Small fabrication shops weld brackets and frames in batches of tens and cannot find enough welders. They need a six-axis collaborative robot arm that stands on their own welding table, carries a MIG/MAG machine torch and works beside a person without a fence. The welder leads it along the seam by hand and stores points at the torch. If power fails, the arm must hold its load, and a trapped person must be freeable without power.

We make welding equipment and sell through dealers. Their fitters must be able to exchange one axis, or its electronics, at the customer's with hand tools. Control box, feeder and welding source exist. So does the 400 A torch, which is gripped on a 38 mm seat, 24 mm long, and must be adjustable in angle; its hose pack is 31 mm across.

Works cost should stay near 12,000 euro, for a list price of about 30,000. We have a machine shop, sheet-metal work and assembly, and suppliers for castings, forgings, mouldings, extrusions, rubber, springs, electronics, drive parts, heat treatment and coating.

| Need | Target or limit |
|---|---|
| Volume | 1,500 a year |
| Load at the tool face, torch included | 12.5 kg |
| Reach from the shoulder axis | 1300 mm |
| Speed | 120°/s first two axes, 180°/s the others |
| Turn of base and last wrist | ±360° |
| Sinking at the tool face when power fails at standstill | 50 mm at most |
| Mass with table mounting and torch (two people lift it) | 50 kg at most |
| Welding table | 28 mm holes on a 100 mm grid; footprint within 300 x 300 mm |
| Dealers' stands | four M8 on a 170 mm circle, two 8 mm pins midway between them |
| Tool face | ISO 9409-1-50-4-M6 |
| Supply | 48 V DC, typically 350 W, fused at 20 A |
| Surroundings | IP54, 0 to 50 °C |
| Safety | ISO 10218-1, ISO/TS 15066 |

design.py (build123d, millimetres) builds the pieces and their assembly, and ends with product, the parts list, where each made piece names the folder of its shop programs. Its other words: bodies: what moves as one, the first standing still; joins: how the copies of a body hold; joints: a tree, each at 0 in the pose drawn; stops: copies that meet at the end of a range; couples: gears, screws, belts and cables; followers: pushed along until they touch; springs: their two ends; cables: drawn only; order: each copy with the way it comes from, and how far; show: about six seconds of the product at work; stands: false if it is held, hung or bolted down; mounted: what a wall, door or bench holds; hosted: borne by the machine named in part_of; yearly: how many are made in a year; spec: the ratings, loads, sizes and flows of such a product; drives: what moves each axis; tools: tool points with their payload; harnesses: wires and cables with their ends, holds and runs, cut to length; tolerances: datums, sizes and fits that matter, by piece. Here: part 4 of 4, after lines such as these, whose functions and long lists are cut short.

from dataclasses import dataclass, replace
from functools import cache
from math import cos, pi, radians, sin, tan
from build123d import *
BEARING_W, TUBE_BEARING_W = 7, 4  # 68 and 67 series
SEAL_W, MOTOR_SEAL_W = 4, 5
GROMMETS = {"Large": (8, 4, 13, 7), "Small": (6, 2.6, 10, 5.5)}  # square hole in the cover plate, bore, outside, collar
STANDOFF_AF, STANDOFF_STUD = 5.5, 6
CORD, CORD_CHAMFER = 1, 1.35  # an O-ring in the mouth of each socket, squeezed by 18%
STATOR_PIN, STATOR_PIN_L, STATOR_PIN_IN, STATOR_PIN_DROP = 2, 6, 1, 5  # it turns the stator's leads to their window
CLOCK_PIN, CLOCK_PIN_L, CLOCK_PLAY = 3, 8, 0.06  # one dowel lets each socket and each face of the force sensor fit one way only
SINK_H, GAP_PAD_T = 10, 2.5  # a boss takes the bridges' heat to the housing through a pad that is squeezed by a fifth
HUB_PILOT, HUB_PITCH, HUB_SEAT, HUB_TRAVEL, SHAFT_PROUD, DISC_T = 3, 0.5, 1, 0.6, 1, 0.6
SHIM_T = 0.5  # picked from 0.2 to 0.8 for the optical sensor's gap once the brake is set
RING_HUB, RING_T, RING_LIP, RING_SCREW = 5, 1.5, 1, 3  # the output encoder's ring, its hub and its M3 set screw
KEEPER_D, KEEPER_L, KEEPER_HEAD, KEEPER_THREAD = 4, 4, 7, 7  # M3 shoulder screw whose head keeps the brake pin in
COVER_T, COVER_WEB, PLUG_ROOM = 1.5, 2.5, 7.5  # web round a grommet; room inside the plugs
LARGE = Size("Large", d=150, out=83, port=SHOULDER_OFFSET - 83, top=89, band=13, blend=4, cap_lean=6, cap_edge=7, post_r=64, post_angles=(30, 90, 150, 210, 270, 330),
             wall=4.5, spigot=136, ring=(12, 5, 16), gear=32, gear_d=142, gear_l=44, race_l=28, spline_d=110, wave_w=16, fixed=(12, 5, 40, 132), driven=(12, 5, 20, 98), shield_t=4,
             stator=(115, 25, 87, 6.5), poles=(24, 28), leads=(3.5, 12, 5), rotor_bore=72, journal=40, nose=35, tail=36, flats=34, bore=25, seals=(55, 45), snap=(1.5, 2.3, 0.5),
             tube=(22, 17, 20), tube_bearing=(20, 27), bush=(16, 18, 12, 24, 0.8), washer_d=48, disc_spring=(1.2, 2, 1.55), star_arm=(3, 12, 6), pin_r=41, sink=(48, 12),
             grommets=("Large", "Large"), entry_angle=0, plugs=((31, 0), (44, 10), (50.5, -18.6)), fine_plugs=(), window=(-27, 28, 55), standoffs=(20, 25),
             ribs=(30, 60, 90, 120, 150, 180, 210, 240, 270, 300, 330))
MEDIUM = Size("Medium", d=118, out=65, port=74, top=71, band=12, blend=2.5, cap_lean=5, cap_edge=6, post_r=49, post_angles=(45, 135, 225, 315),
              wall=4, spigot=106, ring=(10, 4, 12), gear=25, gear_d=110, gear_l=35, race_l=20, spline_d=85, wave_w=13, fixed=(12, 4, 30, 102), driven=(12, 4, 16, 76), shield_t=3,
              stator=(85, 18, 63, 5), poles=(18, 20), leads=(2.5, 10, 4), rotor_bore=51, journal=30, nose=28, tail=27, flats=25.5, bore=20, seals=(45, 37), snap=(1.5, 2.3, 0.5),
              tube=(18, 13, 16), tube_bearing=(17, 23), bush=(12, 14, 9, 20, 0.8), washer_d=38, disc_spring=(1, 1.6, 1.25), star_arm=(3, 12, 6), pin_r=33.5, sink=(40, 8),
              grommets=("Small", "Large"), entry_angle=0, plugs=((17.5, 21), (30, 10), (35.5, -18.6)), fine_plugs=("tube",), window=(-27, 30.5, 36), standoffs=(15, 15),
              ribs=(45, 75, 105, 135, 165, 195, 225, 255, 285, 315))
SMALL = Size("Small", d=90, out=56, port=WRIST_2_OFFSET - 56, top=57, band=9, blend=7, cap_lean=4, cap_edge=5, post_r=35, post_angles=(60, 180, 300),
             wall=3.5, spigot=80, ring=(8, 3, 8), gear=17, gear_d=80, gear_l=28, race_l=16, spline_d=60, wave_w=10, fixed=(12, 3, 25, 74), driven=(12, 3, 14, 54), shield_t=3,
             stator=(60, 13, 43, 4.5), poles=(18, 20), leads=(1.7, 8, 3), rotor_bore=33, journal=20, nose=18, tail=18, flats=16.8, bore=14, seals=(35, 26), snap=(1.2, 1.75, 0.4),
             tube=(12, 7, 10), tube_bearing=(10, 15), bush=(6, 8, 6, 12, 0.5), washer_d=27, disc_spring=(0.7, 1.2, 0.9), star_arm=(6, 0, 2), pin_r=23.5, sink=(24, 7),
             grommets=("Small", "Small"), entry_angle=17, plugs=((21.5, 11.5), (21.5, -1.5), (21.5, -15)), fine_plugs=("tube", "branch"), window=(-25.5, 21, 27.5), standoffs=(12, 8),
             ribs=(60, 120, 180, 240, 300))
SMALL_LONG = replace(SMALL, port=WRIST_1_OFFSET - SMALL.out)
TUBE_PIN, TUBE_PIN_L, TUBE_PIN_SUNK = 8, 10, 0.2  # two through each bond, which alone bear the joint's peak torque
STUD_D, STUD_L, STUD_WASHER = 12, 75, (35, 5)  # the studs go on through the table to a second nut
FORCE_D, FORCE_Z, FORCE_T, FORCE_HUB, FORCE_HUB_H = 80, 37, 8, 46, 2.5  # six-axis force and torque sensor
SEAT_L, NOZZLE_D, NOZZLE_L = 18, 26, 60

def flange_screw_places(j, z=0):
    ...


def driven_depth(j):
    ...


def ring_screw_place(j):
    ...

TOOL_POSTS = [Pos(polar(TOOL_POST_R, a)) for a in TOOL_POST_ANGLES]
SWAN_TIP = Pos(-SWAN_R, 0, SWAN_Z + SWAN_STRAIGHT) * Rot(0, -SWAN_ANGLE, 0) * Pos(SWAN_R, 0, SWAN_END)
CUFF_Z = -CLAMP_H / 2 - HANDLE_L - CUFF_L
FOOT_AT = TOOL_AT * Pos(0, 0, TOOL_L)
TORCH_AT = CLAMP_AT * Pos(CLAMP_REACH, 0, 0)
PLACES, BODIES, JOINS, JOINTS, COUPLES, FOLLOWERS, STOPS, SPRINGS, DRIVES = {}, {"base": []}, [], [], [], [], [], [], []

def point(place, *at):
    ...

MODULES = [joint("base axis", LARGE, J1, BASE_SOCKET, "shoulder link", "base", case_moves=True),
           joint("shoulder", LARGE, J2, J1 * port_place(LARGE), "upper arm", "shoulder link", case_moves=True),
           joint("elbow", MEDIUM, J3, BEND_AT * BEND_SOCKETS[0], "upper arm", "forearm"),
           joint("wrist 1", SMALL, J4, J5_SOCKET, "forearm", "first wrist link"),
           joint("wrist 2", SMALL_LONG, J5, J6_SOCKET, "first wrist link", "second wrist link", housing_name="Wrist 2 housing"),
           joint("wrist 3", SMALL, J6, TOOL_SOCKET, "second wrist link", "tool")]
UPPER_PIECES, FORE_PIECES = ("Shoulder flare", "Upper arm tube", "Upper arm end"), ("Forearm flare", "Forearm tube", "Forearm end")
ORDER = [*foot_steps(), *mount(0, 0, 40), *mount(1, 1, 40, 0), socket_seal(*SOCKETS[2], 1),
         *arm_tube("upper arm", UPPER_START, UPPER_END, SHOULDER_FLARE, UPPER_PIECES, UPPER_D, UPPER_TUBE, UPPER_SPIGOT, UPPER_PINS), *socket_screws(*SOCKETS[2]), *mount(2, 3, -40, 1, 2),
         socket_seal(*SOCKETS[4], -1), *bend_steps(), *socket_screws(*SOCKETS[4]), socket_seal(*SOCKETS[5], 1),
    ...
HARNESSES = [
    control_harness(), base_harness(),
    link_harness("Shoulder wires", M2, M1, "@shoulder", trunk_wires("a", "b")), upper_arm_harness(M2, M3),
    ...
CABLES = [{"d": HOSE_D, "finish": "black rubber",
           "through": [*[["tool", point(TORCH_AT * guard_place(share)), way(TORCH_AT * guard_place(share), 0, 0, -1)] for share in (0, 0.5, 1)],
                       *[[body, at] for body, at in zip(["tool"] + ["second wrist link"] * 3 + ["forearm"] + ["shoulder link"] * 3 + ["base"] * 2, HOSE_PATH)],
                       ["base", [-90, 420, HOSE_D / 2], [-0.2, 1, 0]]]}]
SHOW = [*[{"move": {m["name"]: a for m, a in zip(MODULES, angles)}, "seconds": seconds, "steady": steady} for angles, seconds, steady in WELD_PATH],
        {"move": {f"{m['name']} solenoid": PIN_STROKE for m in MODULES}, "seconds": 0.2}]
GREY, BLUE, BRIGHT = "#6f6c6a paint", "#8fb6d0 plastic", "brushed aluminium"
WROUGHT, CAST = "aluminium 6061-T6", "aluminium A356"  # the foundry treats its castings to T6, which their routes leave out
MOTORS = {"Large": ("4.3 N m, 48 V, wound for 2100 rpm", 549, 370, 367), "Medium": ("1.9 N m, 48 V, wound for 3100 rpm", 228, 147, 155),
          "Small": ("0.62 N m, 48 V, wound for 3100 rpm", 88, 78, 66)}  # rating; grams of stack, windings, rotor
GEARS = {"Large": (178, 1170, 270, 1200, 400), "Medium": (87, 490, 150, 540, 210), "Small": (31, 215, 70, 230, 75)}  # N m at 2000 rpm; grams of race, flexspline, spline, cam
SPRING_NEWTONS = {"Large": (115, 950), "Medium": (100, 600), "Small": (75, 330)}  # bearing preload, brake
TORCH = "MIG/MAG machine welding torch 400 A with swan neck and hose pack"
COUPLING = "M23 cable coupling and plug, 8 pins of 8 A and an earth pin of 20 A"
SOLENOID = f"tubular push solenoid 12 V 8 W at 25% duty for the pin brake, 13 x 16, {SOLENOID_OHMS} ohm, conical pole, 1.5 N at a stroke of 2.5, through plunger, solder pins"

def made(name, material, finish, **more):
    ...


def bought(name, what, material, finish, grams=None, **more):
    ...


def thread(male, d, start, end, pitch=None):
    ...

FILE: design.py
def joint_pieces(j):
    n, (rating, stack, windings, rotor), (torque, race, hat, spline, cam) = j.name, MOTORS[j.name], GEARS[j.name]
    motor = f"frameless torque motor {j.stator[0]} x {j.stator[1]}, bore {j.rotor_bore}, {rating}"
    gear = f"strain wave reducer, high-torque hat type with sealed crossed roller bearing, size {j.gear}, 100 to 1, {torque} N m"
    bearing = f"thin section bearing {j.journal} x {j.journal + 12} x {BEARING_W}, radial"
    steady = "thin section bearing {} x {} x {}, radial".format(*j.tube_bearing, TUBE_BEARING_W)
    tapped = [thread(False, j.driven[1], point(p), point(p, 0, 0, driven_depth(j))) for p in flange_screw_places(j, j.gear_z)]
    return {**made(f"{n} housing", CAST, GREY), **made(f"{n} cap", "PC-ABS", BLUE), **made(f"{n} cap gasket", "foam", "black rubber"),  # closed-cell EPDM
            **made(f"{n} band", "rubber EPDM", "black rubber"), **made(f"{n} slide ring", "PTFE", "#2a2a2a plastic"),
            **made(f"{n} output flange", WROUGHT, "aluminium"), **made(f"{n} bearing shield", WROUGHT, "aluminium"),
            **made(f"{n} motor shaft", "steel C45", "bright steel", threads=[thread(True, j.tail, (0, 0, j.shaft_top), (0, 0, j.hub_z + HUB_SEAT - HUB_TRAVEL), HUB_PITCH)]),
            **made(f"{n} cable tube", "aluminium 6063-T6", "aluminium"), **made(f"{n} brake star wheel", "steel C45", "steel"), **made(f"{n} friction washer", "phosphor bronze", "bronze"),
            **made(f"{n} encoder hub", "free-cutting steel 11SMnPb30", "bright steel", threads=[thread(False, j.tail, (0, 0, HUB_SEAT), (0, 0, j.hub_l), HUB_PITCH)]),
            **made(f"{n} drive board", "FR4", "green"), **made(f"{n} cover plate", "aluminium 5052-H32", "aluminium"),
            **bought(f"{n} motor stator", motor, "laminated silicon steel", "steel", stack), **bought(f"{n} motor windings", motor, "copper, potted", "copper", windings),
            **bought(f"{n} motor rotor", motor, "steel ring with neodymium magnets", "nickel", rotor),
            **bought(f"{n} gear outer race", gear, "bearing steel", "grey steel", race), **bought(f"{n} flexspline", gear, "alloy steel", "bright steel", hat),
            **bought(f"{n} circular spline", gear, "bearing steel", "bright steel", spline, threads=tapped), **bought(f"{n} wave generator", gear, "alloy steel", "grey steel", cam),
            **bought(f"{n} bearing inner ring", bearing, "bearing steel", "ground steel", round(j.journal * 0.35)), **bought(f"{n} bearing outer ring", bearing, "bearing steel", "ground steel", round(j.journal * 0.5)),
            **bought(f"{n} motor lip seal", f"rotary shaft seal {j.journal} x {j.seals[0]} x {MOTOR_SEAL_W}, nbr", "rubber", "black rubber", 3),
            **bought(f"{n} output lip seal", f"rotary shaft seal {j.nose} x {j.seals[1]} x {SEAL_W}, nbr", "rubber", "black rubber", 3),
            **bought(f"{n} bearing wave spring", f"wave spring washer for a {j.journal + 12} mm bearing bore, free height 2.5, {SPRING_NEWTONS[n][0]} N", "spring steel", "bright steel", flexible=True),
            **bought(f"{n} brake disc spring", f"disc spring {j.washer_d - 1} x {j.tail + 0.4} x {j.disc_spring[0]} for slip clutches, free height {j.disc_spring[1]}, {SPRING_NEWTONS[n][1]} N",
                     "spring steel", "blackened steel"),
            **bought(f"{n} encoder shim", f"shim ring {j.tail + 3.5} x {j.washer_d + 1} x {SHIM_T}", "steel", "bright steel"),
            **bought(f"{n} encoder disc", f"reflective optical encoder disc {2 * j.disc_r:g}, incremental, {j.lines} lines and index at radius {j.track_r:g}, 180 lines an inch", "stainless steel", "chrome"),
            **bought(f"{n} output encoder ring", f"magnetic encoder ring {2 * j.magnet_r:g} on a steel hub with a D-bore, absolute 18 bit", "steel", "black magnetic rim on steel",
                     threads=[thread(False, 3, point(ring_screw_place(j)), point(ring_screw_place(j), 0, 0, -RING_SCREW))]),
            **bought(f"{n} tube bearing inner ring", steady, "bearing steel", "ground steel"), **bought(f"{n} tube bearing outer ring", steady, "bearing steel", "ground steel"),
            **bought(f"{n} bore snap ring", f"bore circlip without lugs SB {2 * j.bearing_r:g} x {j.snap[0]}", "spring steel", "blackened steel", flexible=True),
            **bought(f"{n} shaft snap ring", f"shaft circlip without lugs SW {j.journal} x {j.snap[0]}", "spring steel", "blackened steel", flexible=True),
            **bought(f"{n} tube bush", "flanged plain bush {} x {} x {}, flange {}, plastic".format(*j.bush), "filled pa6 with solid lubricant", "dark grey plastic"),
            **bought(f"{n} thermal pad", "thermal gap pad {} x {} x {}, insulating, 5 W/mK, adhesive on one side".format(*j.sink, GAP_PAD_T), "silicone", "grey rubber"),
            f"{n} gear screw": {"bought": f"ISO4762 M{j.fixed[1]}x{j.fixed[2]}"}, f"{n} flange screw, thread lock": {"bought": f"ISO4762 M{j.driven[1]}x{j.driven[2]}"},
            f"{n} O-ring": {"bought": f"ORING {j.spigot}x{CORD}"}, f"{n} ring screw, thread lock": {"bought": f"ISO10642 M{j.ring[1]}x{j.ring[2]}"}}


def housing_tolerances(j):
    seats = [{"at": [0, 0, floor - 3], "size": fit, "ra": 0.8} for floor, fit in ((j.deck_z, "H6"), (j.stack_top, "H7"), (j.rear_z + BEARING_W, "H7"))]
    return {"general": "ISO 2768-mK", "datums": [[j.gear_d / 2 - 1, 0, j.deck_z], [j.gear_d / 2, 0, j.deck_z - 3]], "features": seats}


def grommet_piece(size):
    hole, bore, *_ = GROMMETS[size]
    return {**bought(f"{size} grommet", f"split strain relief grommet with a collar for a tie, square hole {hole}, bore {bore}, {COVER_T} mm panel", "rubber", "black rubber"),
            **bought(f"{size} cable tie", "cable tie 2.5 x 100, nylon, 80 N", "pa66", "black plastic", 0.3, flexible=True)}


def standoff_piece(length):
    return bought(f"Standoff {length}", f"male-female hexagon standoff M3 x {length} + 6, 5.5 across flats, brass", "brass", "brass",
                  threads=[thread(True, 3, (0, 0, -0.75), (0, 0, -STANDOFF_STUD)), thread(False, 3, (0, 0, length), (0, 0, length - STANDOFF_STUD))])


product = {
    "name": "Six-axis collaborative welding robot arm",
    "yearly": 1500,
    "pieces": {
        **joint_pieces(LARGE), **joint_pieces(MEDIUM), **joint_pieces(SMALL),
        **made("Wrist 2 housing", CAST, GREY), **made("Elbow bend", CAST, GREY), **made("Base", CAST, BRIGHT), **made("Riser", CAST, "black paint"),
        **made("Adapter plate", "structural steel S355", "#5d5650 steel"), **made("Table washer", "steel C45", "zinc steel"),
        **made("Upper arm tube", "aluminium 6063-T6", BRIGHT), **made("Forearm tube", "aluminium 6063-T6", BRIGHT), **made("Shoulder flare", WROUGHT, BRIGHT),
        **made("Upper arm end", WROUGHT, BRIGHT), **made("Forearm flare", WROUGHT, BRIGHT), **made("Forearm end", WROUGHT, BRIGHT),
        **made("Brake pin", "steel C45", "bright steel"), **made("Brake pin spring", "spring steel", "bright steel"), **made("Tool flange seal", "silicone", "grey rubber"),
        **made("Tool housing", WROUGHT, BRIGHT), **made("Tool flange", WROUGHT, BRIGHT), **made("Tool board", "FR4", "green"), **made("Holder foot", WROUGHT, BRIGHT), **made("Holder neck", CAST, "aluminium"),
        **made("Holder head", WROUGHT, BRIGHT), **made("Torch fork", WROUGHT, "aluminium"), **made("Clamp arm", WROUGHT, "aluminium"), **made("Clamp cap", WROUGHT, "aluminium"),
        **standoff_piece(8), **standoff_piece(12), **standoff_piece(15), **standoff_piece(20), **standoff_piece(25), **grommet_piece("Large"), **grommet_piece("Small"),
        **bought("Force sensor", f"six-axis force and torque sensor {FORCE_D} x {FORCE_T + FORCE_HUB_H}, 500 N, 30 N m, threefold overload, 24 V, RS-485, with lead", "aluminium", "aluminium", 95,
                 threads=[thread(False, 3, point(p, 0, 0, FORCE_Z), point(p, 0, 0, FORCE_Z + FORCE_T - 1)) for p in TOOL_POSTS]),
        **bought("Keeper screw, thread lock", f"shoulder screw {KEEPER_D} x {KEEPER_L}, M3, 12.9", "alloy steel 12.9", "blackened steel", threads=[thread(True, 3, (0, 0, -1.5), (0, 0, -KEEPER_THREAD))]),
        **bought("Brake solenoid", SOLENOID, "steel and copper", "zinc steel", 11), **bought("Solenoid plunger", SOLENOID, "steel", "bright steel", 2),
        **bought("Optical encoder sensor", "reflective optical encoder sensor, 3.3 V, three channels, 180 lines an inch", "epoxy", "black plastic", 0.1),
        **bought("Magnetic encoder sensor", "off-axis magnetic absolute encoder sensor, 3.3 V, SPI", "epoxy", "black plastic", 0.1),
        **bought("Tool socket", "circular connector M8 A, 8 pins, panel, front mount, with leads, 30 V, 1.5 A", "brass", "nickel", 6,
                 threads=[thread(True, 8, (0, 0, 0), (0, 0, -9), 0.5), thread(True, 8, (0, 0, 2.5), (0, 0, 8), 1)]),
        **bought("Keypad plug", "angled M8 plug, 8 pins, with coupling nut", "plastic", "black plastic", 8, threads=[thread(False, 8, (0, 0, 3), (0, 0, 8), 1)]),
        **bought("Teach keypad", "sealed keypad with three keys and lead, 24 V, self-adhesive", "plastic", "#57534f plastic", 8),
        **bought("Torch body", TORCH, "glass-filled polyamide over brass", "black plastic", 520), **bought("Torch union nut", TORCH, "brass", "brass", 60),
        **bought("Torch neck", TORCH, "copper in stainless steel", "stainless steel", 170), **bought("Nozzle seat", TORCH, "brass", "brass", 110),
        **bought("Contact tip", TORCH, "copper", "copper", 11), **bought("Gas nozzle", TORCH, "copper", "copper", 95), **bought("Hose guard", TORCH, "spring steel", "blackened steel", 120),
        **bought("Base coupling", COUPLING, "zinc die casting", "nickel", 100), **bought("Control cable plug", COUPLING, "zinc die casting", "nickel", 100),
        **bought("Coupling boot", COUPLING, "rubber", "black rubber"), **bought("Earth lock washer", "serrated lock washer M4, DIN 6798 A", "spring steel", "zinc steel"),
        "Stator pin": {"bought": f"ISO2338 {STATOR_PIN}x{STATOR_PIN_L}"}, "Clocking pin": {"bought": f"ISO2338 {CLOCK_PIN}x{CLOCK_PIN_L}"},
        "Tube pin": {"bought": f"ISO2338 {TUBE_PIN}x{TUBE_PIN_L}", "finish": "stainless steel"},
        "Sensor rim screw, thread lock": {"bought": "ISO4762 M3x10"}, "Sensor hub screw, thread lock": {"bought": "ISO4762 M4x12"},
        **bought("Shaft key", "parallel key DIN6885 A 2 x 2 x 8, steel C45", "steel C45", "bright steel", 0.24), **bought("Cap screw washer", "sealing washer M3, 3.2 x 6 x 0.5, nylon", "nylon", "white plastic"),
        "Encoder set screw": {"bought": "ISO4026 M3x3"}, "Earth screw": {"bought": "ISO4762 M4x12", "finish": "zinc steel"},
        "Table stud": {"bought": f"ROD M12x{STUD_L}", "finish": "zinc steel", "hosted": True},  # the welding table holds it
        "Table nut": {"bought": "ISO4032 M12", "finish": "zinc steel"},
        "Base bolt": {"bought": "ISO4762 M8x100", "finish": "zinc steel"}, "Base washer": {"bought": "ISO7089 M8"}, "Base pin": {"bought": "ISO2338 8x16"}, "Tool pin": {"bought": "ISO2338 6x10"},
        "Cable gland": {"bought": "GLAND M16", "finish": "black plastic"}, "Cap screw": {"bought": "ISO4762 M3x6", "finish": "stainless steel"},
        "Holder screw, thread lock": {"bought": "ISO4762 M6x16"}, "Collar screw, thread lock": {"bought": "ISO10642 M3x10", "finish": "zinc steel"},
        "Fork screw": {"bought": "ISO4026 M10x10", "finish": "blackened steel"}, "Pivot screw": {"bought": "ISO4762 M8x35", "finish": "stainless steel"},
        "Clamp screw": {"bought": "ISO4762 M4x16", "finish": "stainless steel"},
    },
    # All threads go in with thread locker, but for the earth screw and the screws of the caps, which their nylon washers lock; "glue" on a round seat is retaining compound
    "bodies": BODIES, "joins": JOINS, "joints": JOINTS, "couples": COUPLES, "followers": FOLLOWERS, "stops": STOPS, "springs": SPRINGS, "drives": DRIVES,
    "tools": [{"on": "Tool flange-1", "at": point(FOOT_AT), "payload_kg": 12.5}],  # torch and holder are part of this load, but count here on top of it
    "harnesses": HARNESSES, "cables": CABLES, "order": ORDER, "show": SHOW,
    "tolerances": {"Wrist 2 housing": housing_tolerances(SMALL_LONG), **{f"{j.name} housing": housing_tolerances(j) for j in (LARGE, MEDIUM, SMALL)},
                   "together": [[tube, flange] for first, tube, last in (UPPER_PIECES, FORE_PIECES) for flange in (first, last)]},
    "stands": False, "mounted": ["Adapter plate-1", "Table stud-1", "Table stud-2"],
    "spec": {"grams": 33500 + 7700 + 2200,  # arm; plate, riser and studs, estimated; torch with holder, estimated
             "volts": 48, "watts": 350, "ip": 54, "celsius": [0, 50], "mates": [["Tool flange-1", "PCD 50"], ["Base-1", "PCD 170"]],
             "flows": [{"of": "argon", "bar": 0.5, "in": point(TORCH_AT, 0, 0, CUFF_Z + 3), "out": point(TORCH_AT * SWAN_TIP, 6, 0, SEAT_L + NOZZLE_L - 3), "bore": 1.5}]},
}
